**Kick-off: tracked robot chassis with sprung road wheels**

We need a small, ready-assembled tracked chassis to sell online under our own brand to hobbyists and school clubs. They add their own controller and motor driver. Plan for 30,000 a year.

**Size and load**
- At most 210 mm long, 110 mm wide and 60 mm high, and 210 g without cells.
- Carries 150 g of electronics on a flat deck with M3 holes on a 10 mm grid.

**Driving**
- Each track is driven separately. Free speed is 0.2 to 0.3 m/s, so that beginners can steer it on a table.
- Climbs a 20° ramp with full payload.
- Every road wheel has at least 6 mm of travel. Standing loaded, the belly clears the floor by 5 mm.
- Used indoors on dry floors.

**Power**
- Four AA cells (IEC LR6 or HR6, at most 14.5 x 50.5 mm), 6 V, about 3 W while driving.
- Rechargeable cells charge in place from a 9 to 12 V adapter with a 5.5 x 2.1 mm barrel plug. A reversed plug must do no harm.
- Leads for supply and motors reach at least 130 mm beyond the chassis's strain relief and cannot be plugged in backwards.

**Shipping and returns**
- It travels by parcel without cells and must survive a 0.8 m drop in its carton.
- Burnt motors are the return we fear most: a track held still at full voltage must not destroy one.
- Customers change cells with one small screwdriver and no loose parts to lose.

**Making it**
We mill, turn, print, mould plastics, cut and bend sheet and assemble in house. Regular suppliers cover castings, forgings, extrusions, presswork, rubber, wire forms, headed parts, gears, plating and electrical parts.

# The design

**What the brief loads**

I budget 185 g for the chassis, 96 g for cells and 150 g of payload: 0.43 kg, or 4.2 N. A 20° ramp takes 4.2 × sin 20° = 1.4 N, or 0.7 N a track, plus track friction. The worst load on the gears is a jammed track. The worst on the suspension is the whole robot on one wheel.

**Fitting cells, motors and arms between the tracks**

| Choice | Taken | Weighed against | Why the other loses |
|---|---|---|---|
| Cells | two channels of two, in the belly | four abreast | 4 × 14.5 + two 1.2 walls + 25 a side for arms and wheels = 110.4 mm, over the limit before any play |
| Motors | side by side across the hull, axes 22 apart | end to end on one axis | two cans with rear bosses and shafts take 78 mm; the hull is 56 inside |
| Reduction | three steps of 28:9, then 13:10 | two steps of 6.3 | a 56-tooth wheel of module 0.5 is 29 mm across; there are 22 mm between deck and bay, and 25 under the hull's step |
| Suspension | trailing arms with torsion springs | vertical slides | with the load 12.3 mm outboard and friction 0.3, a slide under 7.4 mm locks; with 6 of travel and two 1 mm ends it needs 15.4, and the lower wall has 13.5 |
| Track | one soft endless moulding | hinged links | 132 links and as many pins in each chassis |

The hull is a stepped tub. Its belly is 47 mm wide where the arms sit, and it widens to 58 mm above them. The cell bay opens downward through a door, so the deck stays free for boards. The gear case lies between bay and deck.

**Turning 9,100 rpm into a table speed**

The motors are 130-size, 6 V, 1 A stalled. The ratio is (28/9)³ × 13/10 = 39.1, so the sprocket turns at 232 rpm. Twelve track pitches of 5.6 mm are 67 mm a turn, which gives 0.26 m/s free.

At its best efficiency a motor gives 1.14 mN m. Times 39.1 and 60% for greased gears, that is 27 mN m. At 10.7 mm radius it pulls 2.5 N a track, against 0.7 N on the ramp.

A stalled motor gives 5.5 mN m. After three meshes, 5.5 × 30.1 × 0.73 / 3.0 mm is 40 N on the last pinion. Over 4.2 mm of module 0.6, with a form factor near 0.3, its teeth see about 53 MPa. Acetal yields near 65, so it stands that for a short stall, and there is no slip clutch; the rotor's blow when a track jams at speed has yet to be worked out. A resettable fuse on each motor holds 0.3 A and trips at 0.6 A, below the stall current. One that trips at 0.8 A may never do so on rechargeable cells: at 4.8 V a stall draws 0.8 A at most.

The output shaft is 3 mm steel with a 2.6 mm end for the sprocket. A jammed track pulls 12 N. With track tension I allow 17 N on the sprocket, 5.3 mm beyond the step: 90 N mm, or 52 MPa in bending and 83 together with the stall torque.

The left motor lies ahead of the right one, so its train has two extra idlers. All other gears are shared.

**Seven millimetres at every wheel**

Each arm is 14.7 mm long and swings 27.6°, from 17° of droop to the hull's step. That lifts the wheel 7.0 mm. The middle springs are 0.7 mm wire, about 34 N mm a radian. The end ones also carry track tension, so they are 0.8 mm wire, about 60.

The arms turn on 3.6 mm posts moulded on the hull. With the whole robot on one wheel, 4.2 N × 14.4 mm puts 13 MPa on the post's root.

**A track without a tensioner**

The track is moulded 3.8 mm shorter than its way round the wheels, which gives an estimated 2.3 N of tension when new. TPE relaxes, so aged tracks must be tried before release, and moulded shorter if they skip. A 0.65 mm hinge between links lets it bend. Guide horns run in a groove in the road wheels and idlers.

**Materials and processes at 30,000 a year**

| Pieces | Material | Process | What it asks of the shape |
|---|---|---|---|
| Hull | ABS | injection moulding | side slides draw posts and stubs, so these have no undercut |
| Deck, door, arms | ABS | injection moulding | walls near 1.2 mm, drafted, cored bosses |
| Road wheels, idlers, sprockets | ABS | injection moulding | two jaws form tread and groove; a sprocket's teeth draw along its axle |
| Gear case halves, covers | ABS | injection moulding | ribs and seats along one draw |
| Gears | acetal | injection moulding | straight teeth, gates trimmed flush |
| Tracks | TPE | injection moulding | loop must stretch off its mandrel |
| Output shafts | C10C steel, nickel plated | cold heading, knurling | collar upset from the wire |
| Torsion springs | 301 stainless | wire coiling | a left and a right hand |
| Contact plates | C260 brass, nickel plated | stamping | 0.3 mm sheet with embossed buttons and dimples |
| Contact coils | spring steel, nickel plated | wire coiling | closed end turns |

Bought parts are motors, gear and hinge pins, screws, door insert, switch, socket, fuses, diode, resistor, capacitors, plugs, leads and cable tie.

**Wiring that forgives the customer**

The plus contact feeds a 1.35 A resettable fuse, then the slide switch, then the supply plug. Supply and motor plugs are keyed. The charging socket reaches the cells only with the switch off, through a diode and 47 ohm. At 12 V that is (12 − 0.7 − 5.6) / 47 = 0.12 A, and 0.7 W in a 1 W resistor. With flat cells, at 1 V each, it is (12 − 0.7 − 4)² / 47 = 1.1 W, so a 2 W resistor must replace it. The diode blocks a reversed plug.

One cable tie holds all six leads to the deck at the bow. Slack inside lets the deck lift off.

**Order of assembly and repair**

1. Press pinions on motors, output gears on shafts and pins into the case halves. Hook the springs into the arms.
2. Close the case round both motors, fit and grease the gears, and screw on the covers. Press on the sprockets with a steel block between the shafts' inner ends.
3. Fit contacts, door, switch and socket in the hull.
4. Lower in the gear case; its bushes slide down slots in the walls. Screw it through the walls.
5. Fit arms, wheels, idlers and tracks, then the deck.

The deck comes off with four screws, two of them under the cells. To lift out the gear case, the tracks and the road wheels in front of its side screws come off first.

**Check against the brief**

| Target | Verdict |
|---|---|
| 210 x 110 x 60 mm | met: 184 long (189 with the lead loop at the bow), 97 wide, 50 high |
| 210 g without cells | to be tested: the goal is 166 g, but the pieces add up to about 185 g |
| 150 g payload, M3 on 10 mm | met: 45 round holes and 8 slots |
| 0.2 to 0.3 m/s free | met by calculation at 6 V: 0.26; not shown on rechargeable cells: 0.26 × 4.8 / 6 = 0.21 before friction; if it measures under 0.2, the ratio must come down |
| 20° ramp | pull met, 5.0 N against 1.4 N plus friction; grip to be tested |
| 6 mm wheel travel | met: 7.0 at all eight |
| 5 mm under the belly | 6.7 unloaded, about 5.7 with the payload centred; to be tested, also with the payload at the tail; the sink there must be worked out first, and may call for stiffer end springs |
| 6 V, about 3 W | cells fit: 2 × 50.5 = 101 mm in 105.5, the coil takes up the rest; power to be tested; the ramp alone needs about 1.5 W before track friction |
| Charging, reversed plug | reversed plug met by the circuit; charging missed, as it isn't closed to non-rechargeable cells (last paragraph), and it is a trickle: 57 mA from 9 V, 120 mA from 12 V |
| 130 mm of keyed leads | met: about 150 |
| Dry indoor use | met; nothing is sealed |
| One screwdriver, no loose parts | met: hinged door, captive screw |
| Stalled track | to be tested: the fuse adds about 1 ohm to the motor's 6, so a stall draws 6 / 7 = 0.86 A at 6 V and 4.8 / 7 = 0.69 A on rechargeable cells, both above the 0.6 A that trips it. At 4.8 V a winding 43 K warmer draws only 0.6 A; if the fuse hasn't tripped by then, it must be a smaller one. Before release it has to be tried with a track held still at 4.8 V and at 6 V, again after a first trip, which leaves it with more resistance, and on a long drive at 3 W, or 0.25 A a motor; it passes the 0.27 A of best efficiency, but may trip on a long hard pull in a warm hull |
| 0.8 m drop in carton | to be tested, once the carton is designed |

A weak spot that I don't accept: about three times the robot's weight on one wheel brings a pivot post near ABS's yield. So the carton must carry the hull by belly and deck, not by the wheels; for use, the posts need a larger diameter or a steel core before release.

Weak spots I accept:
- At rated pull the rear wheels sink about 2.5 mm, which leaves 4 mm under the door's hinge.
- With all four road wheels of a track fully up, it is slack by about 3.3 mm, where it starts to skip.
- There are no dampers.

Another that I don't accept: nothing detects non-rechargeable cells, which can leak or burst on charge. The instructions say that they must come out first, but that is not enough: before release charging must run through an extra contact that only a joined pack of four rechargeable cells reaches; loose cells of either kind then get no charge. Still to be worked out are the pack and who supplies it, a place for the contact in the bay where no loose cell can touch it, and its lead to the charging resistor. The model doesn't have this contact yet.

design.py (build123d, millimetres) builds the pieces and their assembly, and ends with product, the parts list, where each made piece names the folder of its shop programs. Its other words: bodies: what moves as one, the first standing still; joins: how the copies of a body hold; joints: a tree, each at 0 in the pose drawn; stops: copies that meet at the end of a range; couples: gears, screws, belts and cables; springs: their two ends; cables: drawn only; order: each copy with the way it comes from, and how far; show: about six seconds of the product at work; yearly: how many are made in a year; spec: the ratings, loads, sizes and flows of such a product; drives: what moves each axis; tools: tool points with their payload. Part 1 of 3:

FILE: design.py
"""+z points out of the belly, +x to the tail, +y to the vehicle's left."""
import functools
from math import acos, asin, atan2, cos, degrees, dist, pi, radians, sin, sqrt, tan

from build123d import *


LEFT, RIGHT = 1, -1
SIDES = {"left": LEFT, "right": RIGHT}
WALL, RIB, DRAFT, LEAST_DRAFT, LEAD_IN, INSIDE_R = 1.2, 1.0, 0.75, 0.6, 0.3, 0.3
SLOPE = tan(radians(DRAFT))
CORNER_R = WALL / 2  # inside, where two walls meet; the roots of ribs and bosses have INSIDE_R
SHUT_OFF_DRAFT = 5  # on edges along which the mould's halves shut on each other
PRESS, KNURLED_PRESS, PIN_PRESS, KNURL_BITE, BARB_BITE = 0.06, 0.04, 0.03, 0.01, 0.09  # interference

# Hull
BELLY_X, BELLY_Y, BELLY_Z = 66.5, 23.5, 41
SPONSON_Y, SPONSON_Z, SPONSON_FALL = 29, 27.5, 0.1
BOW, KNEE, TAIL = (-91, 23.5), (86.5, SPONSON_Z), (91, 17)
RIM_Z, SHEER_X, SHEER_R = 9, -56, 50
BOW_WELL_X, BOW_WELL_D, BOW_WELL_Z, BOW_HOLE_D = -75, 5, 19, 2.7
SIDE_SCREWS, SIDE_PAD_D, SIDE_PAD_Y = [(1, 31), (66.5, 31)], 4.6, 24.4
TAIL_POSTS, TAIL_POST_Z = [(70, 7.6), (70, -7.6)], 28

# Battery bay, for four AA cells (IEC LR6 or HR6: 14.5 x 50.5)
CELL_D, CELL_Y = 14.5, 8
BAY_X, BAY_Y, FLOOR_Z = 53.8, 15.5, 24.3
CELL_Z = FLOOR_Z + CELL_D / 2
RECESS_X0, RECESS_X1, RECESS_Y, RECESS_DEPTH, RECESS_R = -55.2, 59, 16.7, 2.1, 2.5
LEDGE_Z = BELLY_Z - RECESS_DEPTH
NOTCH_X, NOTCH_L, NOTCH_Y, NOTCH_DEPTH, GUIDE_L, GUIDE_T = 4.6, 6.4, 18.4, 1.4, 3.6, 0.35
LOCK_X, LOCK_W, LOCK_DEPTH, SCOOP_X = -59.3, 8.6, 3, -61.5
INSERT_D, INSERT_L, INSERT_BOSS_D = 3, 4, 6  # knurled brass insert M2 for the door's screw
INSERT_Z = BELLY_Z - LOCK_DEPTH - WALL - INSERT_L
DIVIDER_T, DIVIDER_Z, DIP_Z, DIPS, DIP_RAMP = 0.9, 38, 32.5, [(-43, -9), (9, 41.5)], 4.5
KEEPER_X, KEEPER_T, KEEPER_GAP = 52.2, 0.9, 7.4
CRADLES, CRADLE_T, CRADLE_Z = [(1.2, CELL_Y), (4.1, -CELL_Y)], 1.2, 29.5
RAIL_L, RAIL_W, RAIL_H = 20, 2.4, 1
FLOOR_WELLS, BLIND_WELLS = [(-38.8, CELL_Y), (-39.2, -CELL_Y)], [(41.4, 9), (38.2, -CELL_Y)]
FLOOR_WELL_D, FLOOR_WELL_DEPTH, FLOOR_HOLE_D, BLIND_WELL_DEPTH, PIP_D, PIP_H = 3.6, 2.1, 1.9, 1.1, 1.6, 0.6
FLOOR_PAD_Z = FLOOR_Z - FLOOR_WELL_DEPTH - RIB
MARK_X, MARK_L, MARK_W, MARK_NUB, SIGN_X, SIGN_D, MARK_LINE, MARK_DEPTH = 19.7, 19.4, 6.8, 1.9, 34, 4.4, 0.4, 0.2
PAN_X, PAN_L, PAN_W, PAN_DEPTH, DISH_AT, FLOOR_DISH_D = 49, 2.2, 9.4, 0.3, (-3, -7.5), 6

# Battery door
HINGE_X, HINGE_Z, HINGE_PIN_D, HINGE_PIN_L, KNUCKLE_R, HEEL_REACH, HEEL_W = 57.3, 41.7, 1.2, 8, 1.5, 2.8, 4
PAD_X0, PAD_X1, PAD_Y, PAD_H = 55.5, 65.8, 20.2, 2.2
HINGE_PIN_Y = PAD_Y - HINGE_PIN_L  # the floor of its seat in the door
DOOR_Y, DOOR_T, DOOR_GAP, DOOR_OPEN = 16.2, 1.3, 0.25, 157
DOOR_RIB_H, DOOR_RIB_W, DOOR_RIB_YS = 0.7, 0.9, (-15, -5.4, 5.4, 15)
DOOR_RIB_XS = (-1.2, -24.6, -56, -87.4, -110.8)
DOOR_NOTCH_L, EJECTOR_D, EJECTOR_Y = 4.4, 3.8, 11.3
DOOR_SCREW_L, DOOR_SCREW_NECK, DOOR_SCREW_PITCH, DOOR_SCREW_BACK, DOOR_SEAT = 8, 2.7, 0.4, 4.6, 0.5  # it stays in the door when undone

# Suspension; each arm bears on 5.9 mm of its greased post, and cocks 1.5 degrees at most
PIVOT_XS, PIVOT_Z = [-57 + 34 * k for k in range(4)], 33
ARM_L, ARM_REST, ARM_Y, ARM_T, ARM_R, ARM_NECK_R, ARM_END_R = 14.7, 17, 26, 4.2, 5, 2.3, 2.75
PIVOT_D, POST_D, JOURNAL_PLAY, RUN_PLAY, END_PLAY = 3.6, 4, 0.15, 0.25, 0.2  # journals of the arms and of the wheels
SLEEVE_D, SLEEVE_Y, ARM_RIM, COIL_ROOM, CATCH_D, CATCH_GAP = 5.55, 24, 0.9, 2.4, 2, 0.1  # the coil stays clear of the sleeve at full bump
AXLE_Y0, AXLE_Y1 = 33.4, 42.4
CAP_AT, CAP_D, CAP_Y, CAP_CROWN, FLANGE_D, FLANGE_Y = (-1.5, 3.4), 8.6, 28.2, 1.4, 9, 24.1
EAR_AT, EAR_L, EAR_W = (-1.1, 5.7), 12.8, 3.8
STUDS, STUD_D, STUD_Y = [(-6.4, 5.1), (-5.3, 6.6), (3.1, 6.6), (4.3, 5.1)], 1.3, 24.7
ANCHOR_AT, ANCHOR_D, COLLAR_D = (8.9, 5), 1.3, 3.6
# Springs as (wire, degrees of preload). The middle ones give 34 N mm a radian. The end ones also carry the track's tension and pull:
# 60 N mm a radian, 23 N mm at rest, 51 N mm (1120 MPa) at full bump. With cells and payload the wheels sink 1 mm at most,
# and at the rated pull the rear one sinks 2.5 of its 7 mm, which leaves 4 mm under the door's hinge.
MIDDLE_SPRING, END_SPRING, END_STATIONS = (0.7, 5), (0.8, 22), (1, 4)
SPRING_OUTER_R, SPRING_PITCH, SPRING_TURNS, SPRING_LEG, SPRING_Y = 3.95, 1.2, 2, 9, FLANGE_Y + 0.5  # wound open, so that its leg lies deep in the arm
ARM_BUMP = degrees(asin((SPONSON_Z + SPONSON_FALL / 2 + ARM_END_R - PIVOT_Z) / ARM_L))
WHEEL_XS = [x + ARM_L * cos(radians(ARM_REST)) for x in PIVOT_XS]
WHEEL_Z = PIVOT_Z + ARM_L * sin(radians(ARM_REST))

# Wheels and tracks
TRACK_Y, TRACK_W, BAND_T, LINKS, LINK_PHASE = 38.3, 15, 1.1, 66, 4.5
# The track is TPE of 95 Shore A (50 MPa). It is drawn as moulded, 0.6 into the treads, so it goes on with 3.8 mm of stretch and 2.3 N of tension.
# 3 mm of that are left with cells and payload, 1.8 at the rated pull and 0.4 with an end wheel on its bump stop; it skips at 3.3 mm of slack.
TRACK_GRIP = 0.6
# It bends at a thin hinge between each two links, so the corners that it was moulded with straighten to within 0.8 mm under that tension.
FLEX_T, FLEX_L = 0.65, 1.2
PITCH_LINE = BAND_T - FLEX_T / 2
SHOE_L, SHOE_H, SHOE_Y0, SHOE_Y1 = 3.7, 0.8, 0.65, 5.3
SLOT_W, SLOT_Y0, SLOT_Y1, WINDOW_L, GAP_L, FORK_L, FORK_Y = 1.3, 0.7, 4.8, 2.4, 2.2, 1.8, 6.5
JOINT_LINK, FINGER_Y0, FINGER_Y1, SEAM_W, SEAM_DEPTH = 53, 1.5, 3.9, 0.3, 0.6
HORN_L, HORN_W, HORN_H = 3, 1.3, 2.4
WHEEL_D, WHEEL_Y0, WHEEL_Y1, LIP_D, LIP_H, DISH_D, HUB_D = 21.5, 31.8, 48.5, 19.8, 1.2, 17.8, 6.4
GROOVE_W, GROOVE_DEPTH = 2.6, 2.7
HUB_Z0, HUB_Z1 = AXLE_Y0 + END_PLAY - TRACK_Y, AXLE_Y1 - END_PLAY - TRACK_Y
IDLER, SPROCKET, END_WHEEL_D = (-64, 22.5), (81.5, 21), 20  # at full bump the rear road wheel clears the teeth by 1.5
IDLER_W, SPOKES, SPOKE_RING_D = 14, 8, 8.4
TEETH, TOOTH_H, TOOTH_ROOT, TOOTH_TIP, TOOTH_T, RING_T, SPROCKET_W, DRUM_D = 12, 1.7, 1.7, 0.8, 1.4, 2.2, 13.8, 13.8

# Motors: 130 frame, 6 ohm
MOTOR_D, MOTOR_FLATS, MOTOR_L, MOTOR_BOSS_D, NOSE_L, REAR_L = 20.4, 15.4, 25.1, 6.15, 1.6, 2.1
MOTOR_SHAFT_D, MOTOR_SHAFT_L, MOTOR_HOLES, MOTOR_TAB, TAB_L, TAB_T, TAB_W = 2, 11.8, 12.4, (7.6, 1.7), 2.3, 0.4, 1.6
ARMATURE_D, ARMATURE_L = 12.6, 11
MOTOR_RPM, TORQUE_PER_AMP, IDLE_AMPS, RATED_AMPS, TRIP_AMPS = 9100, 0.00586, 0.07, 0.265, 0.6  # at 6 V; N m an ampere

# Gearing as (teeth, module, profile shift): 9 > 28/9 > 28/9 > 28/10 > idler > 13, which is 39.1 to 1
# Teeth, pins and bushes are greased with plastic-safe PTFE grease (friction 0.08).
# A motor stalled at 1 A gives 5.5 mN m: 40 N on the last meshes and 20 N on the one before, under 55 MPa at the tooth roots.
PINION, WHEEL, MOTOR_IDLER = (9, 0.5, 0.4), (28, 0.5, 0), (22, 0.5, 0)
FINAL_PINION, IDLER_GEAR, OUTPUT_GEAR = (10, 0.6, 0.3), (22, 0.6, 0), (13, 0.6, 0.25)
PRESSURE_ANGLE, BACKLASH, DEDENDUM, SHORT_ADDENDUM, ROOT_R = 20, 0.1, 1.25, 0.85, 0.28
RATIO, EFFICIENCY = (WHEEL[0] / PINION[0]) ** 3 * OUTPUT_GEAR[0] / FINAL_PINION[0], 0.6
GEAR_Z, GEAR_Y, SECOND_GEAR_Y, FIRST_GEAR_Y, GEAR_PLAY, BORE_PLAY = 14.2, 15.3, 19.7, 21.4, 0.1, 0.12
MOTOR_PINION_W, PINION_W, GEAR_W, FINAL_PINION_W, FINAL_GEAR_W, IDLER_GEAR_W, OUTPUT_W = 3.5, 2.9, 1.4, 4.5, 2.5, 4.2, 4.4
GEAR_WEB, GEAR_RIM_D, GEAR_HUB_D = 1.2, 9, 4
PIN_D, PIN_L, LONG_PIN_L, PIN_Y1, PIN_BOSS_D, PIN_BOSS_FLAT, PIN_PLAY, PIN_FLOOR = 2, 10, 14, 26.4, 4, 1.7, 0.12, 0.9
PIN_OVERLENGTH = {PIN_L: 0.25, LONG_PIN_L: 0.5}  # the most that ISO 2338 allows
SHAFT_D, SHAFT_END_D, SHAFT_Y0, SHAFT_Y1, SHAFT_COLLAR_D, SHAFT_COLLAR_T, SPROCKET_HUB_Y = 3, 2.6, 11.5, 42.5, 4.4, 1, 33

# Gear case
PLATE_Y, SPLIT_Y, COVER_Y, CASE_WALL, HOOD_WALL, LEG_Y = 14, 20, 27.1, 1, 1.1, 18
CASE_R, CASE_X0, CASE_X1, CASE_HALF = 3.3, -0.3, 83, 8.8
CASE_Z0, CASE_Z1 = GEAR_Z - CASE_HALF, GEAR_Z + CASE_HALF
BUSH_D, BUSH_Y, OUTPUT_ROOM_R, HOOD_R, THROAT_X, THROAT_R = 5.4, 32.6, 5.85, 4.8, 72, 3
CASE_SCREWS = [(CASE_X0, CASE_Z1 - CASE_R), (CASE_X1, CASE_Z0 + CASE_R)]
PILLARS, PILLAR_D, SPIGOT_D, SPIGOT_H = [(0.2, 9.1), (58, 9.1)], 6.4, 4, 1
SPIGOT_FLOAT = 0.3  # each way, in the cover's slot at the bow; the spigot beside the output sets the cover lengthwise
CASE_CORNER_R = 0.4  # at floor and roof; it leaves 0.2 to the gears' tips
PINION_ROOM_D, PINION_ROOM_DEPTH = 6.6, 0.4  # the dish in each cover's roof, over the end of the motor's shaft

# Deck; behind every hole there are 4 mm or more for an M3 nut (ISO 4032) or head, and no lead passes there
DECK_T, SKIRT_T, DECK_X0, DECK_NOSE = 1.2, 1.3, -72, (-90, 20)
GRID, GRID_X0, GRID_COLUMNS, GRID_YS, GRID_D, NUT_ROOM = 10, -60, 15, (-20, -10, 0, 10, 20), 3.2, 7  # M3 clearance on a 10 mm grid
DECK_SLOT_XS, DECK_SLOT_L = (-50, -10, 30, 70), 20
LEAD_WINDOW = (-76.5, 7, 29)
DECK_PILLAR_D, DECK_CORE_D = 4.6, 2.2
TONGUE_Y, TONGUE_T = 28.1, 1.6
HULL_GATE_X, HULL_GATE_W, GATE_RELIEF = 10, 4, 0.6  # the hull is gated on its right rim, and the deck's skirt clears the vestige
TIE_X, TIE_W, TIE_T, TIE_HEAD, BRIDGE_W, BRIDGE_Z = -66.5, 2.5, 1, (4.3, 4.3, 3.5), 6.6, 2.4  # strain relief of the six leads

# Screws for plastics, 2 mm, and 1.7 mm in the bay's floor and the arms' posts
SCREW_D, SCREW_L, PILOT_D, CLEAR_D, BOSS_D, WELL_D, PILOT_DEPTH = 2, 6, 1.5, 2.2, 4.4, 4.2, 6.6
SMALL_SCREW_D, SMALL_PILOT_D = 1.7, 1.25
WASHER_HEAD_D, WASHER_HEAD_H = 5.2, 1.3

# Contacts, switch, socket, leads
CONTACT_T, CONTACT_H, CONTACT_X, BARB, BUTTON_D, BUTTON_H = 0.3, 13, 53.6, 0.5, 3.2, 1.1
LUG_W, LUG_L, LUG_HOLE_D, DIMPLE_D, DIMPLE_IN = 2.4, 5, 1, 0.8, 2.1
COIL_WIRE, COIL_R, COIL_PITCH, COIL_TURNS, COIL_END_PITCH = 0.5, 2.5, 2.3, 3, 0.55
KNOB_X, KNOB_Y, KNOB_L, KNOB_W, KNOB_H, KNOB_TRAVEL = 60.4, 1.3, 3.9, 3.9, 5, 2.2
SWITCH_L, SWITCH_W, SWITCH_H, SWITCH_PIN_PITCH, SWITCH_PIN = 12.7, 6.6, 6.4, 4.7, (0.7, 1.3, 5)  # SS-12D10
SWITCH_X, SWITCH_Z = KNOB_X + KNOB_TRAVEL / 2, LEDGE_Z - WALL
SWITCH_SCREWS = [(SWITCH_X + 1.5, KNOB_Y + s * (SWITCH_W / 2 + 2.1)) for s in (1, -1)]
JACK_X, JACK_Z, JACK_L, JACK_W, JACK_BASE, JACK_MOUTH_D = 89.5, 12.5, 14.2, 9, 6.5, 6.4  # DC-005 on its side, for a 5.5 x 2.1 plug
JACK_LUGS, JACK_LUG_W, JACK_LUG_L, JACK_LUG_T = (13.6, 7.6), 2.5, 3.5, 0.3  # centre pin and sleeve, behind its face
FUSE_W, FUSE_T, FUSE_PITCH, FUSE_LEG, FUSE_FOOT, FUSE_WIRE = 8.9, 3, 5.1, 3, 2.3, 0.5
MOTOR_FUSE_D, MOTOR_FUSE_X, MOTOR_FUSE_Z = 7.4, 11.8, -20  # beside the can, so that the motor's heat trips it sooner
DIODE_D, DIODE_L, DIODE_LEG, DIODE_WIRE = 2.7, 5.2, 4, 0.8  # DO-41
RESISTOR_D, RESISTOR_L, RESISTOR_LEG, RESISTOR_DROP, RESISTOR_WIRE, RESISTOR_TURN = 3.2, 9, 2.2, 10.5, 0.6, 20
MOTOR_PLUG, SUPPLY_PLUG = (6.9, 5.8, 4.5, 2), (7.8, 7.3, 5.7, 2.5)  # JST PH and XH as (length, width, height, pitch)
PLUG_AT = {"supply": (20, 38.3), "right": (35, 35.4), "left": (50, 32.6)}  # 150 mm or more of lead beyond the tie
LEAD_D, LEAD_BEND, BIGHT, BIGHT_R = 1.1, 3.5, (-96, -4), 5

FOOT = (Align.CENTER, Align.CENTER, Align.MIN)
HEAD = (Align.CENTER, Align.CENTER, Align.MAX)


# ---------------------------------------------------------------- shared shapes

def polar(r, angle, centre=(0, 0)):
    return centre[0] + r * cos(angle), centre[1] + r * sin(angle)


def tangents(circles):
    """The outward direction of each straight of a band laid anticlockwise round circles (x, y, r); r < 0 is a hollow."""
    return [atan2(b[1] - a[1], b[0] - a[0]) - acos((a[2] - b[2]) / dist(a[:2], b[:2]))
            for a, b in zip(circles, circles[1:] + circles[:1])]


def band(circles, grow=0.0):
    """The face inside that band, grown all round."""
    ways = tangents(circles)
    with BuildSketch() as sketch:
        with BuildLine():
            for k, (x, y, r) in enumerate(circles):
                following = circles[(k + 1) % len(circles)]
                sweep = (ways[k] - ways[k - 1]) % (2 * pi) - (2 * pi if r < 0 else 0)
                ThreePointArc(*[polar(r + grow, ways[k - 1] + sweep * t, (x, y)) for t in (0, 0.5, 1)])
                Line(polar(r + grow, ways[k], (x, y)), polar(following[2] + grow, ways[k], following))
        make_face()
    return sketch.sketch


def raised(sketch, z0, z1, draft=0.0, mode=Mode.ADD):
    """Extrudes a sketch of the XY plane from z0 to z1, narrowing by the draft."""
    extrude(Pos(0, 0, z0) * sketch, amount=abs(z1 - z0), dir=(0, 0, 1 if z1 > z0 else -1), taper=draft, mode=mode)


def peg(d, length, mode=Mode.ADD, draft=DRAFT):
    """A round boss or hole on the current locations, d across where it starts."""
    if draft:
        Cone(d / 2, d / 2 - length * tan(radians(draft)), length, align=FOOT, mode=mode)
    else:
        Cylinder(d / 2, length, align=FOOT, mode=mode)


def block(length, width, height, mode=Mode.ADD, draft=DRAFT):
    """A drafted rib or pocket on the current locations, length by width where it starts."""
    add(Solid.extrude_taper(Face.make_rect(length, width), (0, 0, height), draft), mode=mode)


def rib(point, length, width, root, tip, mode=Mode.ADD):
    """A drafted rib from z = root to z = tip, where it is length by width."""
    swell = 2 * abs(tip - root) * tan(radians(LEAST_DRAFT))
    with (up if tip > root else down)([point], root):
        block(length + swell, width + swell, abs(tip - root), mode, LEAST_DRAFT)


def bore(d, length, draft=LEAST_DRAFT):
    """A bore, d across at its far end, with a lead-in at its mouth, on the current locations."""
    mouth = d / 2 + length * tan(radians(draft))
    add(turned([(0, 0), (mouth + LEAD_IN * 0.7, 0), (mouth, LEAD_IN), (d / 2, length), (0, length)]), mode=Mode.SUBTRACT)


def stub(d, length, draft=0.0):
    """A journal, d across at its end, where it has a lead-in, on the current locations."""
    root = d / 2 + length * tan(radians(draft))
    add(turned([(0, 0), (root, 0), (d / 2, length - LEAD_IN / 2), (d / 2 - LEAD_IN / 2, length), (0, length)]))


def turned(profile):
    """The solid of revolution of points (r, z)."""
    return Solid.revolve(Face(Wire.make_polygon([(r, 0, z) for r, z in profile])), 360, Axis.Z)


def moulded_section(points):
    """The half section through points (r, z), with its inside corners rounded."""
    corners = [Vector(p) for p in points]
    turns = [(b - a).normalized().cross((c - b).normalized()).Z for a, b, c in zip(corners[-1:] + corners, corners, corners[1:] + corners[:1])]
    hand = sum(a.cross(b).Z for a, b in zip(corners, corners[1:] + corners[:1]))
    with BuildSketch() as sketch:
        Polygon(*points, align=None)
        fillet([sketch.vertices().sort_by_distance(p)[0] for p, turn in zip(corners, turns) if turn * hand / abs(hand) < -0.5], INSIDE_R)
    return Plane.XZ * sketch.sketch


def up(points, z):
    return Locations(*[(x, y, z) for x, y in points])


def down(points, z):
    return Locations(*[Location((x, y, z), (180, 0, 0)) for x, y in points])


def at(side, point, y, angle=0.0):
    """A place on one side: point is (x, z), and the piece's z runs outward from y."""
    return Pos(point[0], side * y, point[1]) * Rot(0, -angle, 0) * Rot(-90 * side, 0, 0)


def outward(points, y):
    return Locations(*[at(RIGHT, point, y) for point in points])


def beside_pivots(offsets):
    return [(x + dx, PIVOT_Z + dz) for x in PIVOT_XS for dx, dz in offsets]


def lower_wall_y(z):
    return BELLY_Y + (BELLY_Z - z) * SLOPE


def upper_wall_y(z):
    return SPONSON_Y + (SPONSON_Z - z) * SLOPE


def tail_wall_x(z):
    return TAIL[0] + (TAIL[1] - z) * SLOPE


def edges_at(shape, z):
    return shape.edges().filter_by(Plane.XY).filter_by_position(Axis.Z, z - 0.01, z + 0.01)


def roots(shape, z, points):
    """The circles in which the bosses at these points stand on a wall at z."""
    circles = edges_at(shape, z).filter_by(GeomType.CIRCLE).filter_by(lambda edge: edge.is_closed)
    return [circles.filter_by(lambda edge: dist(tuple(edge.arc_center)[:2], p) < 0.01).sort_by(SortBy.RADIUS)[-1] for p in points]


def prism_pair(side_view, half_section, inset, corner_r, step=None):
    """What a side view (x, z) and a cross-section (y, z) have in common. The section's step is rounded, and so are all corners once it is set in by inset."""
    section = [*half_section, *[(-y, z) for y, z in reversed(half_section)]]
    with BuildPart() as body:
        for plane, points, mode in ((Plane.XZ, side_view, Mode.ADD), (Plane.YZ, section, Mode.INTERSECT)):
            with BuildSketch(plane) as outline:
                Polygon(*points, align=None)
                if step in points:
                    fillet([outline.vertices().sort_by_distance((s * step[0], step[1], 0))[0] for s in (1, -1)], corner_r)
                if inset:
                    offset(amount=-inset - corner_r, kind=Kind.INTERSECTION)
            extrude(amount=2 * TAIL[0], both=True, mode=mode)
        if inset:
            offset(amount=corner_r)
    return body.part


@functools.cache
def deck_side():
    """All that lies on the deck's side of the hull's rim, which sweeps up to the bow."""
    far = 3 * TAIL[0]
    with BuildPart() as body:
        with BuildSketch(Plane.XZ):
            with BuildLine():
                RadiusArc(BOW, (SHEER_X, RIM_Z), -SHEER_R)
                Polyline((SHEER_X, RIM_Z), (far, RIM_Z), (far, -far), (-far, -far), (-far, BOW[1]), BOW)
            make_face()
        extrude(amount=far, both=True)
    return body.part


# ---------------------------------------------------------------- hull

def hull_body(inset=0.0):
    """The stepped tub as a solid that runs on past the rim."""
    low = -RIM_Z
    bow_x = BOW[0] - (BOW[1] - low) * (-BELLY_X - BOW[0]) / (BELLY_Z - BOW[1])
    side_view = [(bow_x, low), (tail_wall_x(low), low), TAIL, KNEE, (BELLY_X, BELLY_Z), (-BELLY_X, BELLY_Z)]
    step = (lower_wall_y(SPONSON_Z), SPONSON_Z + SPONSON_FALL)
    section = [(upper_wall_y(low), low), (SPONSON_Y, SPONSON_Z - SPONSON_FALL), step, (BELLY_Y, BELLY_Z)]
    return prism_pair(side_view, section, inset, CORNER_R, step)


def recess_outline(grow=0.0):
    """The door's seat, round at its free end."""
    with BuildSketch() as sketch:
        with Locations(((RECESS_X0 + RECESS_X1) / 2, 0)):
            Rectangle(RECESS_X1 - RECESS_X0 + 2 * grow, 2 * (RECESS_Y + grow))
        fillet(sketch.vertices().group_by(Axis.X)[0], RECESS_R + grow)
    return sketch.sketch


def tongue_outline(x, grow=0.0, end=-BAY_X):
    """The round-ended seat of the door's tongue."""
    with BuildSketch() as sketch:
        with Locations((x, 0)):
            Circle(LOCK_W / 2 + grow)
            Rectangle(end - x, LOCK_W + 2 * grow, align=(Align.MIN, Align.CENTER))
    return sketch.sketch


def belly_hollows(grow):
    """Bay, door seat and wells as solids, grown by a wall or a part of it."""
    with BuildPart() as body:
        with down([(0, 0)], BELLY_Z):
            block(2 * (BAY_X + grow), 2 * (BAY_Y + grow), BELLY_Z - FLOOR_Z + grow)
        fillet(edges_at(body, FLOOR_Z - grow).filter_by(Axis.X), CORNER_R + grow)
        raised(recess_outline(grow), BELLY_Z, LEDGE_Z - grow)
        raised(tongue_outline(SCOOP_X, grow), BELLY_Z, BELLY_Z - LOCK_DEPTH - grow)
        with down([(NOTCH_X, 0)], BELLY_Z):
            block(NOTCH_L + 2 * grow, 2 * (NOTCH_Y + grow), RECESS_DEPTH + grow, draft=0)
        with down([(BOW_WELL_X, 0)], BELLY_Z):
            peg(BOW_WELL_D + 2 * grow, BELLY_Z - BOW_WELL_Z + grow)
        with down(FLOOR_WELLS, FLOOR_Z):
            peg(FLOOR_WELL_D + 2 * grow, FLOOR_WELL_DEPTH + grow * RIB / WALL, draft=0)
        with down(BLIND_WELLS, FLOOR_Z):
            peg(FLOOR_WELL_D + 2 * grow, BLIND_WELL_DEPTH + grow * RIB / WALL, draft=0)
    return body.part


def hull_room():
    """The tub's inside, less all that stands in it."""
    switch_foot, jack_back = SWITCH_Z - SWITCH_H, JACK_X - JACK_L - GEAR_PLAY
    with BuildPart() as room:
        add(hull_body(WALL))
        add(belly_hollows(WALL), mode=Mode.SUBTRACT)
        # the long corners along the door's seat and under its ledge
        for z, half_width, r in ((BELLY_Z - WALL, NOTCH_Y, CORNER_R), (LEDGE_Z - WALL, RECESS_Y, INSIDE_R)):
            fillet(edges_at(room, z).filter_by_position(Axis.Y, -half_width, half_width).filter_by(lambda edge: edge.length > 2 * NOTCH_L).filter_by(Axis.X), r)
        # boss for the insert, which the door's screw draws against the wall
        with up([(LOCK_X, 0)], INSERT_Z):
            peg(INSERT_BOSS_D, INSERT_L + WALL, Mode.SUBTRACT, -DRAFT)
            peg(INSERT_D - PRESS / 2, INSERT_L, draft=0)
        # bosses for the deck and the switch, each cored for its screw
        for points, z in ((TAIL_POSTS, TAIL_POST_Z), (SWITCH_SCREWS, switch_foot)):
            with up(points, z):
                peg(BOSS_D - 0.4, BELLY_Z - z, Mode.SUBTRACT, -DRAFT)
                peg(PILOT_D + 0.1, PILOT_DEPTH, draft=LEAST_DRAFT)
        # seat and end stop of the switch
        switch_end = SWITCH_X + SWITCH_L / 2 + GEAR_PLAY
        with up([(switch_end - RIB / 2, KNOB_Y)], SWITCH_Z):
            block(2 * RIB, SWITCH_W, BELLY_Z - SWITCH_Z, Mode.SUBTRACT, 0)
        with up([(switch_end + RIB / 2, KNOB_Y)], SWITCH_Z - SWITCH_H / 2):
            block(RIB, SWITCH_W, SWITCH_H, Mode.SUBTRACT, 0)
        # pocket of the charging socket: two cheeks with returns, the right one clear of the lugs, and a rib to sit on
        low = JACK_Z - 1.5
        with BuildPart(mode=Mode.PRIVATE) as cheeks:
            for s, face in ((LEFT, JACK_W / 2), (RIGHT, JACK_BASE)):
                cheek_y = face + GEAR_PLAY + 0.6
                rib(((jack_back + TAIL[0]) / 2, s * cheek_y), TAIL[0] - jack_back + RIB, RIB, BELLY_Z, low)
                rib((jack_back - 0.6, s * (cheek_y - RIB)), RIB, 3 * RIB, BELLY_Z, low)
            with Locations((jack_back, -JACK_BASE, JACK_Z + JACK_LUG_W / 2 + 0.5)):
                Box(2 * JACK_L, 4 * RIB, JACK_W, align=(Align.MIN, Align.CENTER, Align.MAX), mode=Mode.SUBTRACT)
        add(cheeks.part, mode=Mode.SUBTRACT)
        fillet(room.edges(Select.NEW), INSIDE_R)
        rib((JACK_X - JACK_L / 4, 0), JACK_L / 2 + WALL, RIB, BELLY_Z, JACK_Z + JACK_W / 2, Mode.SUBTRACT)
        fillet(room.edges(Select.NEW).filter_by(Axis.Y, reverse=True), INSIDE_R)
        # the roots of the bow's well and of the deck's bosses, on the slopes
        fillet(room.edges().filter_by(GeomType.ELLIPSE).filter_by(lambda edge: edge.is_closed), INSIDE_R)
    return room.part


def bay_room():
    """The bay, less divider and contact keepers. Only the corners of its end walls stay square: the contact plates seat in them."""
    root, edge_w = FLOOR_Z - WALL / 2, BAY_Y + WALL / 4 - CELL_Y - KEEPER_GAP / 2
    with BuildPart() as bay:
        with down([(0, 0)], BELLY_Z):
            block(2 * BAY_X, 2 * BAY_Y, BELLY_Z - FLOOR_Z)
        fillet(edges_at(bay, FLOOR_Z).filter_by(Axis.X), CORNER_R)
        with BuildPart(mode=Mode.PRIVATE) as ribs:
            rib(((BAY_X - KEEPER_X) / 2, 0), BAY_X + KEEPER_X + 0.4, DIVIDER_T, root, DIVIDER_Z)
            for x in (KEEPER_X, -KEEPER_X):
                rib((x, 0), KEEPER_T, 2 * CELL_Y - KEEPER_GAP, root, DIVIDER_Z)
                for s in (1, -1):
                    rib((x, s * (CELL_Y + (KEEPER_GAP + edge_w) / 2)), KEEPER_T, edge_w, root, DIVIDER_Z)
        add(ribs.part, mode=Mode.SUBTRACT)
        feet = bay.edges(Select.NEW) + bay.edges().filter_by_position(Axis.Y, -DIVIDER_T, DIVIDER_T)
        fillet(feet.filter_by_position(Axis.X, -KEEPER_X - KEEPER_T, KEEPER_X + KEEPER_T).filter_by_position(Axis.Z, root, DIVIDER_Z - RIB), INSIDE_R)
        with BuildSketch(Plane.XZ):
            for x0, x1 in DIPS:
                Polygon((x0, DIVIDER_Z), (x0 + DIP_RAMP, DIP_Z), (x1 - DIP_RAMP, DIP_Z), (x1, DIVIDER_Z), align=None)
        extrude(amount=RIB, both=True)
    return bay.part


def bay_fittings():
    """Cell cradles and rails."""
    root = FLOOR_Z - WALL / 2
    with BuildPart() as ribs:
        for x, y in CRADLES:
            with BuildSketch(Plane.YZ.offset(x)):
                with Locations((y, root)):
                    Rectangle(2 * CELL_Y - 0.6, CRADLE_Z - root, align=(Align.CENTER, Align.MIN))
                with Locations((y, CELL_Z - 0.1)):
                    Circle(CELL_D / 2 + 0.1, mode=Mode.SUBTRACT)
            extrude(amount=CRADLE_T / 2, both=True)
            with BuildSketch(Plane.XY.offset(root)):
                with Locations(*[(x, y + s * (CELL_Y - 0.3 - RAIL_W / 2)) for s in (1, -1)]):
                    RectangleRounded(RAIL_L, RAIL_W, RAIL_W / 2 - 0.3)
            extrude(amount=FLOOR_Z + RAIL_H - root)
    return ribs.part


def cell_marks():
    """Outline and pole signs of the two cells of the left channel, whose plus ends face the tail."""
    with BuildSketch() as sketch:
        for grow, mode in ((0, Mode.ADD), (-2 * MARK_LINE, Mode.SUBTRACT)):
            for x in (-MARK_X - MARK_NUB / 2, MARK_X - MARK_NUB / 2):
                with Locations((x, CELL_Y)):
                    Rectangle(MARK_L + grow, MARK_W + grow, mode=mode)
                with Locations((x + MARK_NUB, CELL_Y)):
                    Rectangle(MARK_L + grow, MARK_W / 2 + grow, mode=mode)
            with Locations((-SIGN_X, CELL_Y), (SIGN_X, CELL_Y)):
                Circle((SIGN_D + grow) / 2, mode=mode)
        with Locations((-SIGN_X, CELL_Y), (SIGN_X, CELL_Y)):
            Rectangle(SIGN_D * 0.6, MARK_LINE)
        with Locations((SIGN_X, CELL_Y)):
            Rectangle(MARK_LINE, SIGN_D * 0.6)
    return sketch.sketch


def arm_outline(grow=0.0):
    return band([(0, 0, ARM_R), (ARM_L, 0, ARM_NECK_R)], grow)


def pivot_fittings():
    """One suspension station on the wall: x, y as the hull's x, z about the pivot, z outward from the middle."""
    wall, rim = BELLY_Y - WALL / 3, CAP_D / 2
    dome_r = (rim ** 2 + CAP_CROWN ** 2) / (2 * CAP_CROWN)
    with BuildPart() as station:
        # dummy torsion-bar cap: a dome on a flange with two ears and four bolt heads; its neck has no undercut
        with up([CAP_AT], wall):
            peg(CAP_D, CAP_Y + RIB - wall)
        with up([CAP_AT], CAP_Y - dome_r):
            Sphere(dome_r, rotation=(0, 90, 0), mode=Mode.INTERSECT)
        # the cap's cut-away face is the arm's droop stop
        raised(Rot(0, 0, ARM_REST) * arm_outline(), wall, CAP_Y + RIB, mode=Mode.SUBTRACT)
        with BuildSketch(Plane.XY.offset(wall)):
            with Locations(CAP_AT):
                Circle(FLANGE_D / 2)
            with Locations(EAR_AT):
                RectangleRounded(EAR_L, EAR_W, STUD_D)
        extrude(amount=FLANGE_Y - wall)
        with up(STUDS, wall):
            stub(STUD_D, STUD_Y - wall)
        # room for the arm's boss
        with up([(-RUN_PLAY / 2, -RUN_PLAY / 2)], wall):
            peg(2 * (ARM_R + RUN_PLAY), CAP_Y + RIB - wall, Mode.SUBTRACT, 0)
        # pin on a collar; its chamfer lifts the spring's fixed leg off the arm's catch
        with up([ANCHOR_AT], wall):
            peg(COLLAR_D, FLANGE_Y - wall, draft=0)
            add(turned([(0, 0), (ANCHOR_D / 2, 0), (ANCHOR_D / 2, ARM_Y - END_PLAY - 2 * LEAD_IN - wall),
                        (ANCHOR_D / 2 - LEAD_IN, ARM_Y - END_PLAY - wall), (0, ARM_Y - END_PLAY - wall)]))
        # thrust face and journal
        with up([(0, 0)], wall):
            peg(SLEEVE_D, SLEEVE_Y - END_PLAY / 2 - wall, draft=0)
            stub(PIVOT_D, ARM_Y + ARM_T + END_PLAY - wall)
        fillet(station.edges(Select.NEW).filter_by(GeomType.CIRCLE).sort_by(Axis.Z)[-1], INSIDE_R)
    return station.part


def side_fittings():
    """All that stands out of the right wall."""
    root = SPONSON_Y - WALL / 3
    with BuildPart() as side:
        with outward(beside_pivots([(0, 0)]), 0):
            add(pivot_fittings())
        with outward(SIDE_SCREWS, BELLY_Y - WALL / 3):
            peg(SIDE_PAD_D, SIDE_PAD_Y - BELLY_Y + WALL / 3, draft=0)
        with outward([IDLER], root):
            stub(POST_D, AXLE_Y1 - root, LEAST_DRAFT)
            block(HUB_D + RIB, RIB + 0.1, AXLE_Y0 - root)
            block(RIB + 0.1, HUB_D + RIB, AXLE_Y0 - root)
        with BuildSketch(Plane.XY.offset(BELLY_Z - WALL / 2)) as pad:
            with Locations(((PAD_X0 + PAD_X1) / 2, -(RECESS_Y + PAD_Y) / 2)):
                Rectangle(PAD_X1 - PAD_X0, PAD_Y - RECESS_Y)
            fillet(pad.vertices().group_by(Axis.X)[-1].sort_by(Axis.Y)[0], RECESS_R)
        extrude(amount=PAD_H + WALL / 2)
        fillet(side.faces().sort_by(Axis.Z)[-1].edges(), 0.4)
        with Locations(at(LEFT, (HINGE_X, HINGE_Z), -PAD_Y)):
            bore(HINGE_PIN_D + JOURNAL_PLAY, PAD_Y - RECESS_Y, 0)
        # the land ahead of the notch that centres the door
        with up([(NOTCH_X - (NOTCH_L + GUIDE_L) / 2, -RECESS_Y)], LEDGE_Z):
            block(GUIDE_L, 2 * GUIDE_T, RECESS_DEPTH - LEAD_IN, draft=0)
    return side.part


def bush_slot(grow=0.0):
    """The slot in each wall that the gear case's bush slides up, in x and z."""
    r = BUSH_D / 2 + GEAR_PLAY
    return band([(*SPROCKET, r), (SPROCKET[0], 0, r + SPROCKET[1] * SLOPE)], grow)


def socket_mouth():
    """The notch in the tail wall for the charging plug, in y and z."""
    return band([(0, JACK_Z, JACK_MOUTH_D / 2), (0, 0, JACK_MOUTH_D / 2 + JACK_Z * sin(radians(SHUT_OFF_DRAFT)))])


@functools.cache
def make_hull():
    with BuildPart() as hull:
        add(hull_body())
        add(deck_side(), mode=Mode.SUBTRACT)
        add(hull_room(), mode=Mode.SUBTRACT)
        # door seat, tab notches, tongue seat with its finger scoop, and the bay
        raised(recess_outline(), BELLY_Z, LEDGE_Z, mode=Mode.SUBTRACT)
        with down([(NOTCH_X, 0)], BELLY_Z):
            block(NOTCH_L, 2 * NOTCH_Y, NOTCH_DEPTH, Mode.SUBTRACT, 0)
        with BuildSketch(Plane.XY.offset(BELLY_Z)):
            add(tongue_outline(SCOOP_X, end=LEAD_IN - BAY_X))
        with BuildSketch(Plane.XY.offset(BELLY_Z - LOCK_DEPTH)):
            add(tongue_outline(LOCK_X, end=LEAD_IN - BAY_X))
        loft(ruled=True, mode=Mode.SUBTRACT)
        add(bay_room(), mode=Mode.SUBTRACT)
        with down([(s * (PAN_X + PAN_L / 2), t * CELL_Y) for s in (1, -1) for t in (1, -1)], FLOOR_Z):
            block(PAN_L, PAN_W, PAN_DEPTH, Mode.SUBTRACT, 0)
        add(bay_fittings())
        for turn in (0, 180):
            raised(Rot(0, 0, turn) * cell_marks(), FLOOR_Z, FLOOR_Z - MARK_DEPTH, mode=Mode.SUBTRACT)
        # wells and holes of the belly
        with down(FLOOR_WELLS, FLOOR_Z):
            bore(FLOOR_WELL_D, FLOOR_WELL_DEPTH)
            peg(FLOOR_HOLE_D, FLOOR_Z - FLOOR_PAD_Z, Mode.SUBTRACT, 0)
        with down(BLIND_WELLS, FLOOR_Z):
            bore(FLOOR_WELL_D - 2 * LEAD_IN, BLIND_WELL_DEPTH)
        with up(BLIND_WELLS, FLOOR_Z - BLIND_WELL_DEPTH):
            stub(PIP_D, PIP_H)
        with down([DISH_AT], FLOOR_Z):
            Cone(FLOOR_DISH_D / 2, PIP_D / 2, MARK_DEPTH, align=FOOT, mode=Mode.SUBTRACT)
        with down([(BOW_WELL_X, 0)], BELLY_Z):
            peg(BOW_WELL_D, BELLY_Z - BOW_WELL_Z, Mode.SUBTRACT)
            peg(BOW_HOLE_D, BELLY_Z - BOW_WELL_Z + WALL, Mode.SUBTRACT, 0)
        with down([(LOCK_X, 0)], BELLY_Z - LOCK_DEPTH):
            peg(CLEAR_D, WALL, Mode.SUBTRACT, 0)
        with down([(CONTACT_X - RIB / 2 - 0.05, s * CELL_Y) for s in (1, -1)], FLOOR_Z):
            block(RIB + 0.1, LUG_W + 0.6, WALL, Mode.SUBTRACT, 0)  # for the contacts' lugs
        with down([(SWITCH_X, KNOB_Y)], BELLY_Z):
            block(KNOB_L + KNOB_TRAVEL + 2 * RUN_PLAY, KNOB_W + 2 * RUN_PLAY, BELLY_Z - SWITCH_Z, Mode.SUBTRACT, 0)
        # both walls
        fittings = side_fittings()
        add(fittings)
        mirror(fittings, Plane.XZ)
        for side in SIDES.values():
            with Locations(*[at(-side, p, -(ARM_Y + ARM_T + END_PLAY)) for p in beside_pivots([(0, 0)])]):
                bore(SMALL_PILOT_D, PILOT_DEPTH)
            with Locations(at(-side, IDLER, -AXLE_Y1)):
                bore(PILOT_D, PILOT_DEPTH)
            with Locations(*[at(side, p, BELLY_Y - 2 * WALL) for p in SIDE_SCREWS]):
                peg(CLEAR_D, 4 * WALL, Mode.SUBTRACT, 0)
            extrude(Plane.XZ.offset(side * SPONSON_Y) * bush_slot(), amount=1.5 * WALL, both=True, mode=Mode.SUBTRACT)
        extrude(Plane.YZ.offset(JACK_X) * socket_mouth(), amount=2 * WALL, dir=(1, 0, 0), mode=Mode.SUBTRACT)
    return hull.part


# ---------------------------------------------------------------- door and deck

@functools.cache
def make_battery_door():
    """Drawn shut, about its hinge axis."""
    outer, free_end = BELLY_Z - HINGE_Z, RECESS_X0 + DOOR_GAP - HINGE_X
    inner, lock = outer - DOOR_T, (LOCK_X - HINGE_X, 0)
    with BuildPart() as door:
        with BuildSketch(Plane.XY.offset(inner)) as plate:
            Rectangle(-free_end, 2 * DOOR_Y, align=(Align.MAX, Align.CENTER))
            fillet(plate.vertices().group_by(Axis.X)[0], RECESS_R)
            with Locations((NOTCH_X - HINGE_X, 0)):
                Rectangle(NOTCH_L - 2 * DOOR_GAP, 2 * (NOTCH_Y - DOOR_GAP))
        extrude(amount=DOOR_T)
        # tongue with the seat of the captive screw
        raised(Pos(-HINGE_X, 0) * tongue_outline(LOCK_X, -DOOR_GAP), outer - RECESS_DEPTH + 0.1, outer)
        with down([lock], outer):
            peg(LOCK_W - 2 * DOOR_GAP - RIB, LOCK_DEPTH, draft=0)
            peg(WELL_D, DOOR_SEAT, Mode.SUBTRACT, 0)
            peg(SCREW_D - DOOR_SCREW_PITCH, LOCK_DEPTH, Mode.SUBTRACT, 0)
        # ribs and ejector pads
        with BuildSketch(Plane.XY.offset(inner)):
            with Locations(*[((DOOR_RIB_XS[0] + DOOR_RIB_XS[-1]) / 2, y) for y in DOOR_RIB_YS]):
                Rectangle(DOOR_RIB_XS[0] - DOOR_RIB_XS[-1] + DOOR_RIB_W, DOOR_RIB_W)
            with Locations(*[(x, 0) for x in DOOR_RIB_XS]):
                Rectangle(DOOR_RIB_W, 2 * DOOR_RIB_YS[-1])
        extrude(amount=-DOOR_RIB_H)
        with down([(x - EJECTOR_D, s * EJECTOR_Y) for x in DOOR_RIB_XS[:-1] for s in (1, -1)], inner):
            peg(EJECTOR_D, MARK_DEPTH / 2, draft=0)
        # knuckle with the seats of the steel pins, and the heels that stand on the belly when the door is open
        with BuildSketch(Plane.XZ):
            Circle(KNUCKLE_R)
            Polygon((0, 0), (-KNUCKLE_R, 0), (-KNUCKLE_R, inner), (0, inner), polar(KNUCKLE_R, radians(-40)), align=None)
        extrude(amount=DOOR_Y, both=True)
        root, toe = [Vector(x, outer).rotate(Axis.Z, DOOR_OPEN) for x in (0, HEEL_REACH)]
        for y in (-DOOR_Y, DOOR_Y - HEEL_W):
            with BuildSketch(Plane.XZ.offset(y)):
                Polygon((root.X, root.Y), (toe.X, toe.Y), (toe.X - LEAD_IN, outer), (root.X, outer), align=None)
            extrude(amount=HEEL_W)
        for side in SIDES.values():
            with Locations(at(side, (0, 0), -DOOR_Y)):
                bore(HINGE_PIN_D - KNURL_BITE, DOOR_Y - HINGE_PIN_Y, 0)
        with Locations((0, KNOB_Y)):
            Box(2 * DOOR_NOTCH_L, KNOB_W + 2 * DOOR_GAP, 4 * KNUCKLE_R, mode=Mode.SUBTRACT)
    return door.part


def deck_body(inset=0.0):
    """The lid as a solid that runs on past the hull's rim."""
    top = BELLY_Z
    lean = lambda z: (z - RIM_Z) * SLOPE
    side_view = [(DECK_X0, 0), (tail_wall_x(RIM_Z) + lean(0), 0), (tail_wall_x(RIM_Z) + lean(top), top),
                 (DECK_NOSE[0] - (top - DECK_NOSE[1]) * 0.1, top), DECK_NOSE]
    side = SPONSON_Y - inset * (SKIRT_T / DECK_T - 1)
    section = [(side + lean(0), 0), (side + lean(top), top)]
    return prism_pair(side_view, section, inset, INSIDE_R)


def deck_holes():
    """The grid of mounting holes, with long slots at the edges, clear of the pillars, the wells and the tied leads."""
    taken = [*FLOOR_WELLS, *TAIL_POSTS, (JACK_X - JACK_L / 2, 0), (TIE_X, 0)]
    slots = [(x, y) for x in DECK_SLOT_XS for y in (GRID_YS[0], GRID_YS[-1])]
    grid = [(GRID_X0 + GRID * k, y) for k in range(GRID_COLUMNS) for y in GRID_YS]
    with BuildSketch() as sketch:
        with Locations(*slots):
            SlotCenterToCenter(DECK_SLOT_L, GRID_D)
        with Locations(*[p for p in grid if all(dist(p, q) > NUT_ROOM for q in taken)
                         and not any(p[1] == y and abs(p[0] - x) <= DECK_SLOT_L / 2 for x, y in slots)]):
            Circle(GRID_D / 2)
    return sketch.sketch


def gate_relief():
    """The shallow notch in the deck's right skirt, as a bar that runs out past it."""
    with BuildPart() as relief:
        with BuildSketch(Plane.XZ):
            with Locations((HULL_GATE_X, RIM_Z)):
                Trapezoid(HULL_GATE_W + 6 * GATE_RELIEF, 2 * GATE_RELIEF, 45, rotation=180)
        extrude(amount=2 * SPONSON_Y)
    return relief.part


@functools.cache
def make_deck():
    with BuildPart() as deck:
        add(deck_body())
        add(deck_body(DECK_T), mode=Mode.SUBTRACT)
        add(deck_side(), mode=Mode.INTERSECT)
        add(gate_relief(), mode=Mode.SUBTRACT)
        # pillars for the two screws in the bay's floor
        with down(FLOOR_WELLS, FLOOR_PAD_Z):
            peg(DECK_PILLAR_D - 0.6, FLOOR_PAD_Z - DECK_T / 2, draft=-DRAFT)
            bore(SMALL_PILOT_D, PILOT_DEPTH)
        with up(FLOOR_WELLS, 0):
            peg(DECK_CORE_D + 0.3, FLOOR_PAD_Z - PILOT_DEPTH, Mode.SUBTRACT)
        # wells for the two screws at the tail, each with a socket for the hull's boss
        with down(TAIL_POSTS, TAIL_POST_Z + SPIGOT_H):
            peg(WELL_D + 2 * RIB, TAIL_POST_Z + SPIGOT_H - DECK_T / 2, draft=-DRAFT)
            peg(BOSS_D - 0.2, SPIGOT_H, Mode.SUBTRACT, 0)
            peg(CLEAR_D, SPIGOT_H + WALL, Mode.SUBTRACT, 0)
        with down(TAIL_POSTS, TAIL_POST_Z - WALL):
            peg(WELL_D, TAIL_POST_Z - WALL, Mode.SUBTRACT, -DRAFT)
        # the rib that holds the socket in its pocket
        with down([(JACK_X - JACK_L / 2, 0)], JACK_Z - JACK_W / 2):
            block(JACK_L / 2, RIB, JACK_Z - JACK_W / 2 - DECK_T / 2, draft=-DRAFT)
        # tongues that close the slots behind the sprockets
        with up([(SPROCKET[0], s * TONGUE_Y) for s in (1, -1)], DECK_T / 2):
            block(BUSH_D + 4 * GEAR_PLAY, TONGUE_T, SPROCKET[1] - BUSH_D / 2 - GEAR_PLAY - DECK_T / 2, draft=LEAST_DRAFT)
        # bridge for the cable tie, whose strap lies flush under it
        with up([(TIE_X, 0)], DECK_T):
            block(TIE_W + 3 * WALL, BRIDGE_W, BRIDGE_Z - DECK_T, draft=0)
        with up([(TIE_X, 0)], 0):
            block(TIE_W + 2 * RUN_PLAY, BRIDGE_W + 2 * (TIE_T + 2 * RUN_PLAY), DECK_T, Mode.SUBTRACT, 0)
        raised(deck_holes(), 0, DECK_T, mode=Mode.SUBTRACT)
        with BuildSketch():
            with Locations((LEAD_WINDOW[0], 0)):
                RectangleRounded(*LEAD_WINDOW[1:], 1.5)
        extrude(amount=BOW_WELL_Z, mode=Mode.SUBTRACT)
    return deck.part

# ---------------------------------------------------------------- running gear

@functools.cache
def make_swing_arm():
    """About its pivot, with z outward from its inner face."""
    end, boss_top, axle_top = (ARM_L, 0), AXLE_Y0 - ARM_Y, AXLE_Y1 - ARM_Y
    with BuildPart() as arm:
        raised(arm_outline(), 0, ARM_T, DRAFT)
        with up([end], 0):
            peg(2 * ARM_END_R, boss_top)
        with up([end], ARM_T):
            stub(POST_D, axle_top - ARM_T, LEAST_DRAFT)
        # room for the spring, and coring
        raised(arm_outline(-ARM_RIM), 0, COIL_ROOM, DRAFT, Mode.SUBTRACT)
        raised(band([(SLEEVE_D / 2 + 2 * LEAD_IN + 2.4, 0, 2.4), (ARM_L, 0, ARM_NECK_R - RIB - 0.1)]), COIL_ROOM, ARM_T - WALL, DRAFT, Mode.SUBTRACT)
        with up([end], 0):
            peg(2 * (ARM_END_R - RIB), boss_top - WALL, Mode.SUBTRACT)
        # the sleeve that carries the coil, and the catch that keeps the spring wound until the arm is on its post
        with up([(0, 0)], SLEEVE_Y - ARM_Y):
            peg(SLEEVE_D, ARM_Y - SLEEVE_Y + COIL_ROOM, draft=-LEAST_DRAFT)
            bore(PIVOT_D + JOURNAL_PLAY, ARM_Y - SLEEVE_Y + ARM_T, 0)
        catch = (SPRING_OUTER_R + CATCH_GAP + CATCH_D / 2) / sin(radians(spring_layout()[0] - ARM_REST))
        with down([(catch, 0)], ARM_T - WALL):
            stub(CATCH_D, ARM_Y + ARM_T - WALL - FLANGE_Y - GEAR_PLAY, LEAST_DRAFT)
        with down([end], axle_top):
            bore(PILOT_D, PILOT_DEPTH)
    return arm.part


def spring_layout():
    """Heading of the fixed leg, its length, and the coil's sweep, in degrees and mm."""
    reach, across = dist((0, 0), ANCHOR_AT), SPRING_OUTER_R + ANCHOR_D / 2
    fixed = degrees(atan2(ANCHOR_AT[1], ANCHOR_AT[0]) + asin(across / reach))
    moving = ARM_REST - degrees(asin((SPRING_OUTER_R - ARM_R + ARM_RIM) / SPRING_LEG + (ARM_R - ARM_NECK_R) / ARM_L))
    return fixed, sqrt(reach ** 2 - across ** 2) + ANCHOR_D, 360 * SPRING_TURNS + 180 + fixed - moving


def spring_radius(spring):
    return SPRING_OUTER_R - spring[0] / 2


def spring_path(side, spring):
    """From the tip of the fixed leg, round the pivot, to the tip of the leg in the arm; x, y as the hull's x, z."""
    fixed, leg, sweep = spring_layout()
    coil = Edge.make_helix(SPRING_PITCH, SPRING_PITCH * sweep / 360, spring_radius(spring), lefthand=True).rotate(Axis.Z, fixed - 90)
    first, last = Vector(polar(leg, radians(fixed))), Vector(polar(SPRING_LEG, radians(fixed + 180 - sweep)))
    path = Wire([Edge.make_line(coil @ 0 + first, coil @ 0), coil, Edge.make_line(coil @ 1, coil @ 1 + last)])
    return path if side == RIGHT else path.mirror(Plane.XY)


def wire_form(path, d):
    with BuildPart() as form:
        with BuildSketch(Plane(path @ 0, z_dir=path % 0)):
            Circle(d / 2)
        sweep(path=path, is_frenet=True)
    return form.part


@functools.cache
def make_right_spring():
    return wire_form(spring_path(RIGHT, MIDDLE_SPRING), MIDDLE_SPRING[0])


@functools.cache
def make_left_spring():
    return wire_form(spring_path(LEFT, MIDDLE_SPRING), MIDDLE_SPRING[0])


@functools.cache
def make_right_end_spring():
    return wire_form(spring_path(RIGHT, END_SPRING), END_SPRING[0])


@functools.cache
def make_left_end_spring():
    return wire_form(spring_path(LEFT, END_SPRING), END_SPRING[0])


def wheel_web(d):
    """Points (r, z) of a wheel's web, from behind the groove to the hub."""
    root = d / 2 - GROOVE_DEPTH
    return [(root - 0.8, GROOVE_W / 2 + RIB), (root - 1.8, WALL / 2), (HUB_D / 2 + 0.1, WALL / 2)]


def grooved_wheel(d, inner_face, outer_side):
    """Half section (r, z) of a wheel about the track's centre line; outer_side runs from its tread to the end of its hub."""
    r, root, half = d / 2, d / 2 - GROOVE_DEPTH, GROOVE_W / 2
    hole = (POST_D + JOURNAL_PLAY) / 2
    mouth = hole + (HUB_Z1 - HUB_Z0) * tan(radians(LEAST_DRAFT))
    return [(mouth, HUB_Z0 + LEAD_IN), (mouth + LEAD_IN, HUB_Z0), (HUB_D / 2, HUB_Z0), *[(x, -z) for x, z in reversed(wheel_web(d))],
            (r - WALL, -half - WALL), (r - WALL + 0.1, inner_face), (r - LEAD_IN, inner_face), (r, inner_face + LEAD_IN),
            (r, -half), (root, -half + 0.4), (root, half - 0.4), (r, half), *outer_side, (hole, HUB_Z1)]


@functools.cache
def make_road_wheel():
    face, shoulder = WHEEL_Y1 - TRACK_Y, WHEEL_Y1 - LIP_H - TRACK_Y
    outer_side = [(WHEEL_D / 2, shoulder - 0.5), (WHEEL_D / 2 - 0.4, shoulder), (LIP_D / 2 + 0.1, shoulder), (LIP_D / 2 - 0.1, face),
                  (DISH_D / 2, face), (DISH_D / 2 - 0.15, GROOVE_W / 2 + WALL), *wheel_web(WHEEL_D), (HUB_D / 2, HUB_Z1)]
    with BuildPart() as wheel:
        revolve(moulded_section(grooved_wheel(WHEEL_D, WHEEL_Y0 - TRACK_Y, outer_side)))
    return wheel.part


def spoke_pockets():
    """The hollows between the idler's spokes, round in all their corners."""
    r, top, knees = END_WHEEL_D / 2, IDLER_W / 2 - LEAD_IN, wheel_web(END_WHEEL_D)[:2]
    with BuildPart() as pockets:
        with BuildSketch(Plane.XY.offset(top)) as mouths:
            Circle(r - WALL + 0.1)
            Circle(SPOKE_RING_D / 2, mode=Mode.SUBTRACT)
            with PolarLocations(r / 2, SPOKES):
                Rectangle(r, WALL, mode=Mode.SUBTRACT)
            fillet(mouths.vertices(), CORNER_R)
        extrude(amount=-top, taper=DRAFT)
        with BuildSketch(Plane.XZ) as web:
            Polygon((0, 0), (r, 0), (r, GROOVE_W / 2 + WALL + 0.1), *knees, (0, WALL / 2), align=None)
            fillet([web.vertices().sort_by_distance((*p, 0))[0] for p in knees], CORNER_R)
        revolve(mode=Mode.SUBTRACT)
        fillet(pockets.edges(Select.NEW), INSIDE_R)
    return pockets.part


@functools.cache
def make_idler():
    r, face, ring = END_WHEEL_D / 2, IDLER_W / 2, SPOKE_RING_D / 2
    outer_side = [(r, face - LEAD_IN), (r - LEAD_IN, face), (ring - RIB, face), (ring - RIB - 0.1, HUB_Z1)]
    with BuildPart() as idler:
        revolve(moulded_section(grooved_wheel(END_WHEEL_D, -face + 0.4, outer_side)))
        # a ring round the screw's head, and spokes from it to the rim
        with BuildSketch(Plane.XY.offset(face)):
            Circle(r - WALL + 0.1)
            Circle(ring, mode=Mode.SUBTRACT)
        extrude(amount=-LEAD_IN, mode=Mode.SUBTRACT)
        add(spoke_pockets(), mode=Mode.SUBTRACT)
    return idler.part


@functools.cache
def make_sprocket():
    """Two toothed rings on a drum; the teeth drive in the gaps between the track's end connectors."""
    r, face, drum, hub = END_WHEEL_D / 2, SPROCKET_W / 2, DRUM_D / 2, HUB_D / 2
    hub0, hole = SPROCKET_HUB_Y - TRACK_Y, (SHAFT_END_D - KNURLED_PRESS) / 2
    half = [(hub, WALL / 2), (drum - WALL - 0.1, WALL / 2), (drum - WALL, face), (r, face), (r, face - RING_T), (drum, face - RING_T - 0.3)]
    seat = [(0, SHAFT_Y1 - TRACK_Y), (hole, SHAFT_Y1 - TRACK_Y), (hole, hub0 + LEAD_IN), (hole + LEAD_IN, hub0)]
    cap = [(hub - 0.1, face - RIB), (hub - RIB, face - RIB / 2), (0, face - RIB / 2)]
    with BuildPart() as sprocket:
        revolve(moulded_section([*seat, (hub - 0.1, hub0), *[(x, -z) for x, z in half], *reversed(half), *cap]))
        with BuildSketch(Plane.XY.offset(face - TOOTH_T), Plane.XY.offset(-face)):
            with PolarLocations(r, TEETH):
                Polygon((-0.2, -TOOTH_ROOT / 2), (TOOTH_H / 2, -TOOTH_ROOT / 2 + 0.1), (TOOTH_H, -TOOTH_TIP / 2),
                        (TOOTH_H, TOOTH_TIP / 2), (TOOTH_H / 2, TOOTH_ROOT / 2 - 0.1), (-0.2, TOOTH_ROOT / 2), align=None)
        extrude(amount=TOOTH_T)
    return sprocket.part


TRACK_WHEELS = [(*centre, d / 2 - TRACK_GRIP) for centre, d in
                ((IDLER, END_WHEEL_D), (SPROCKET, END_WHEEL_D), ((WHEEL_XS[-1], WHEEL_Z), WHEEL_D), ((WHEEL_XS[0], WHEEL_Z), WHEEL_D))]


def track_station(links):
    """The point on the track's inner face, and its outward direction, so many links round the loop."""
    ways, runs = tangents(TRACK_WHEELS), []
    for k, wheel in enumerate(TRACK_WHEELS):
        following = TRACK_WHEELS[(k + 1) % len(TRACK_WHEELS)]
        arc = (ways[k] - ways[k - 1]) % (2 * pi) * (wheel[2] + PITCH_LINE)
        runs.append((arc, dist(polar(wheel[2], ways[k], wheel), polar(following[2], ways[k], following))))
    loop = sum(map(sum, runs))
    s = (LINK_PHASE + links * loop / LINKS) % loop
    for k, (wheel, (arc, straight)) in enumerate(zip(TRACK_WHEELS, runs)):
        if s < arc + straight:
            way = ways[k - 1] + min(s, arc) / (wheel[2] + PITCH_LINE)
            return polar(max(s - arc, 0), way + pi / 2, polar(wheel[2], way, wheel)), way
        s -= arc + straight


def link_place(links):
    """A link's own axes on the wheels: x along the track, z outward."""
    point, way = track_station(links)
    return Plane((*point, 0), x_dir=(-sin(way), cos(way), 0), z_dir=(cos(way), sin(way), 0)).location
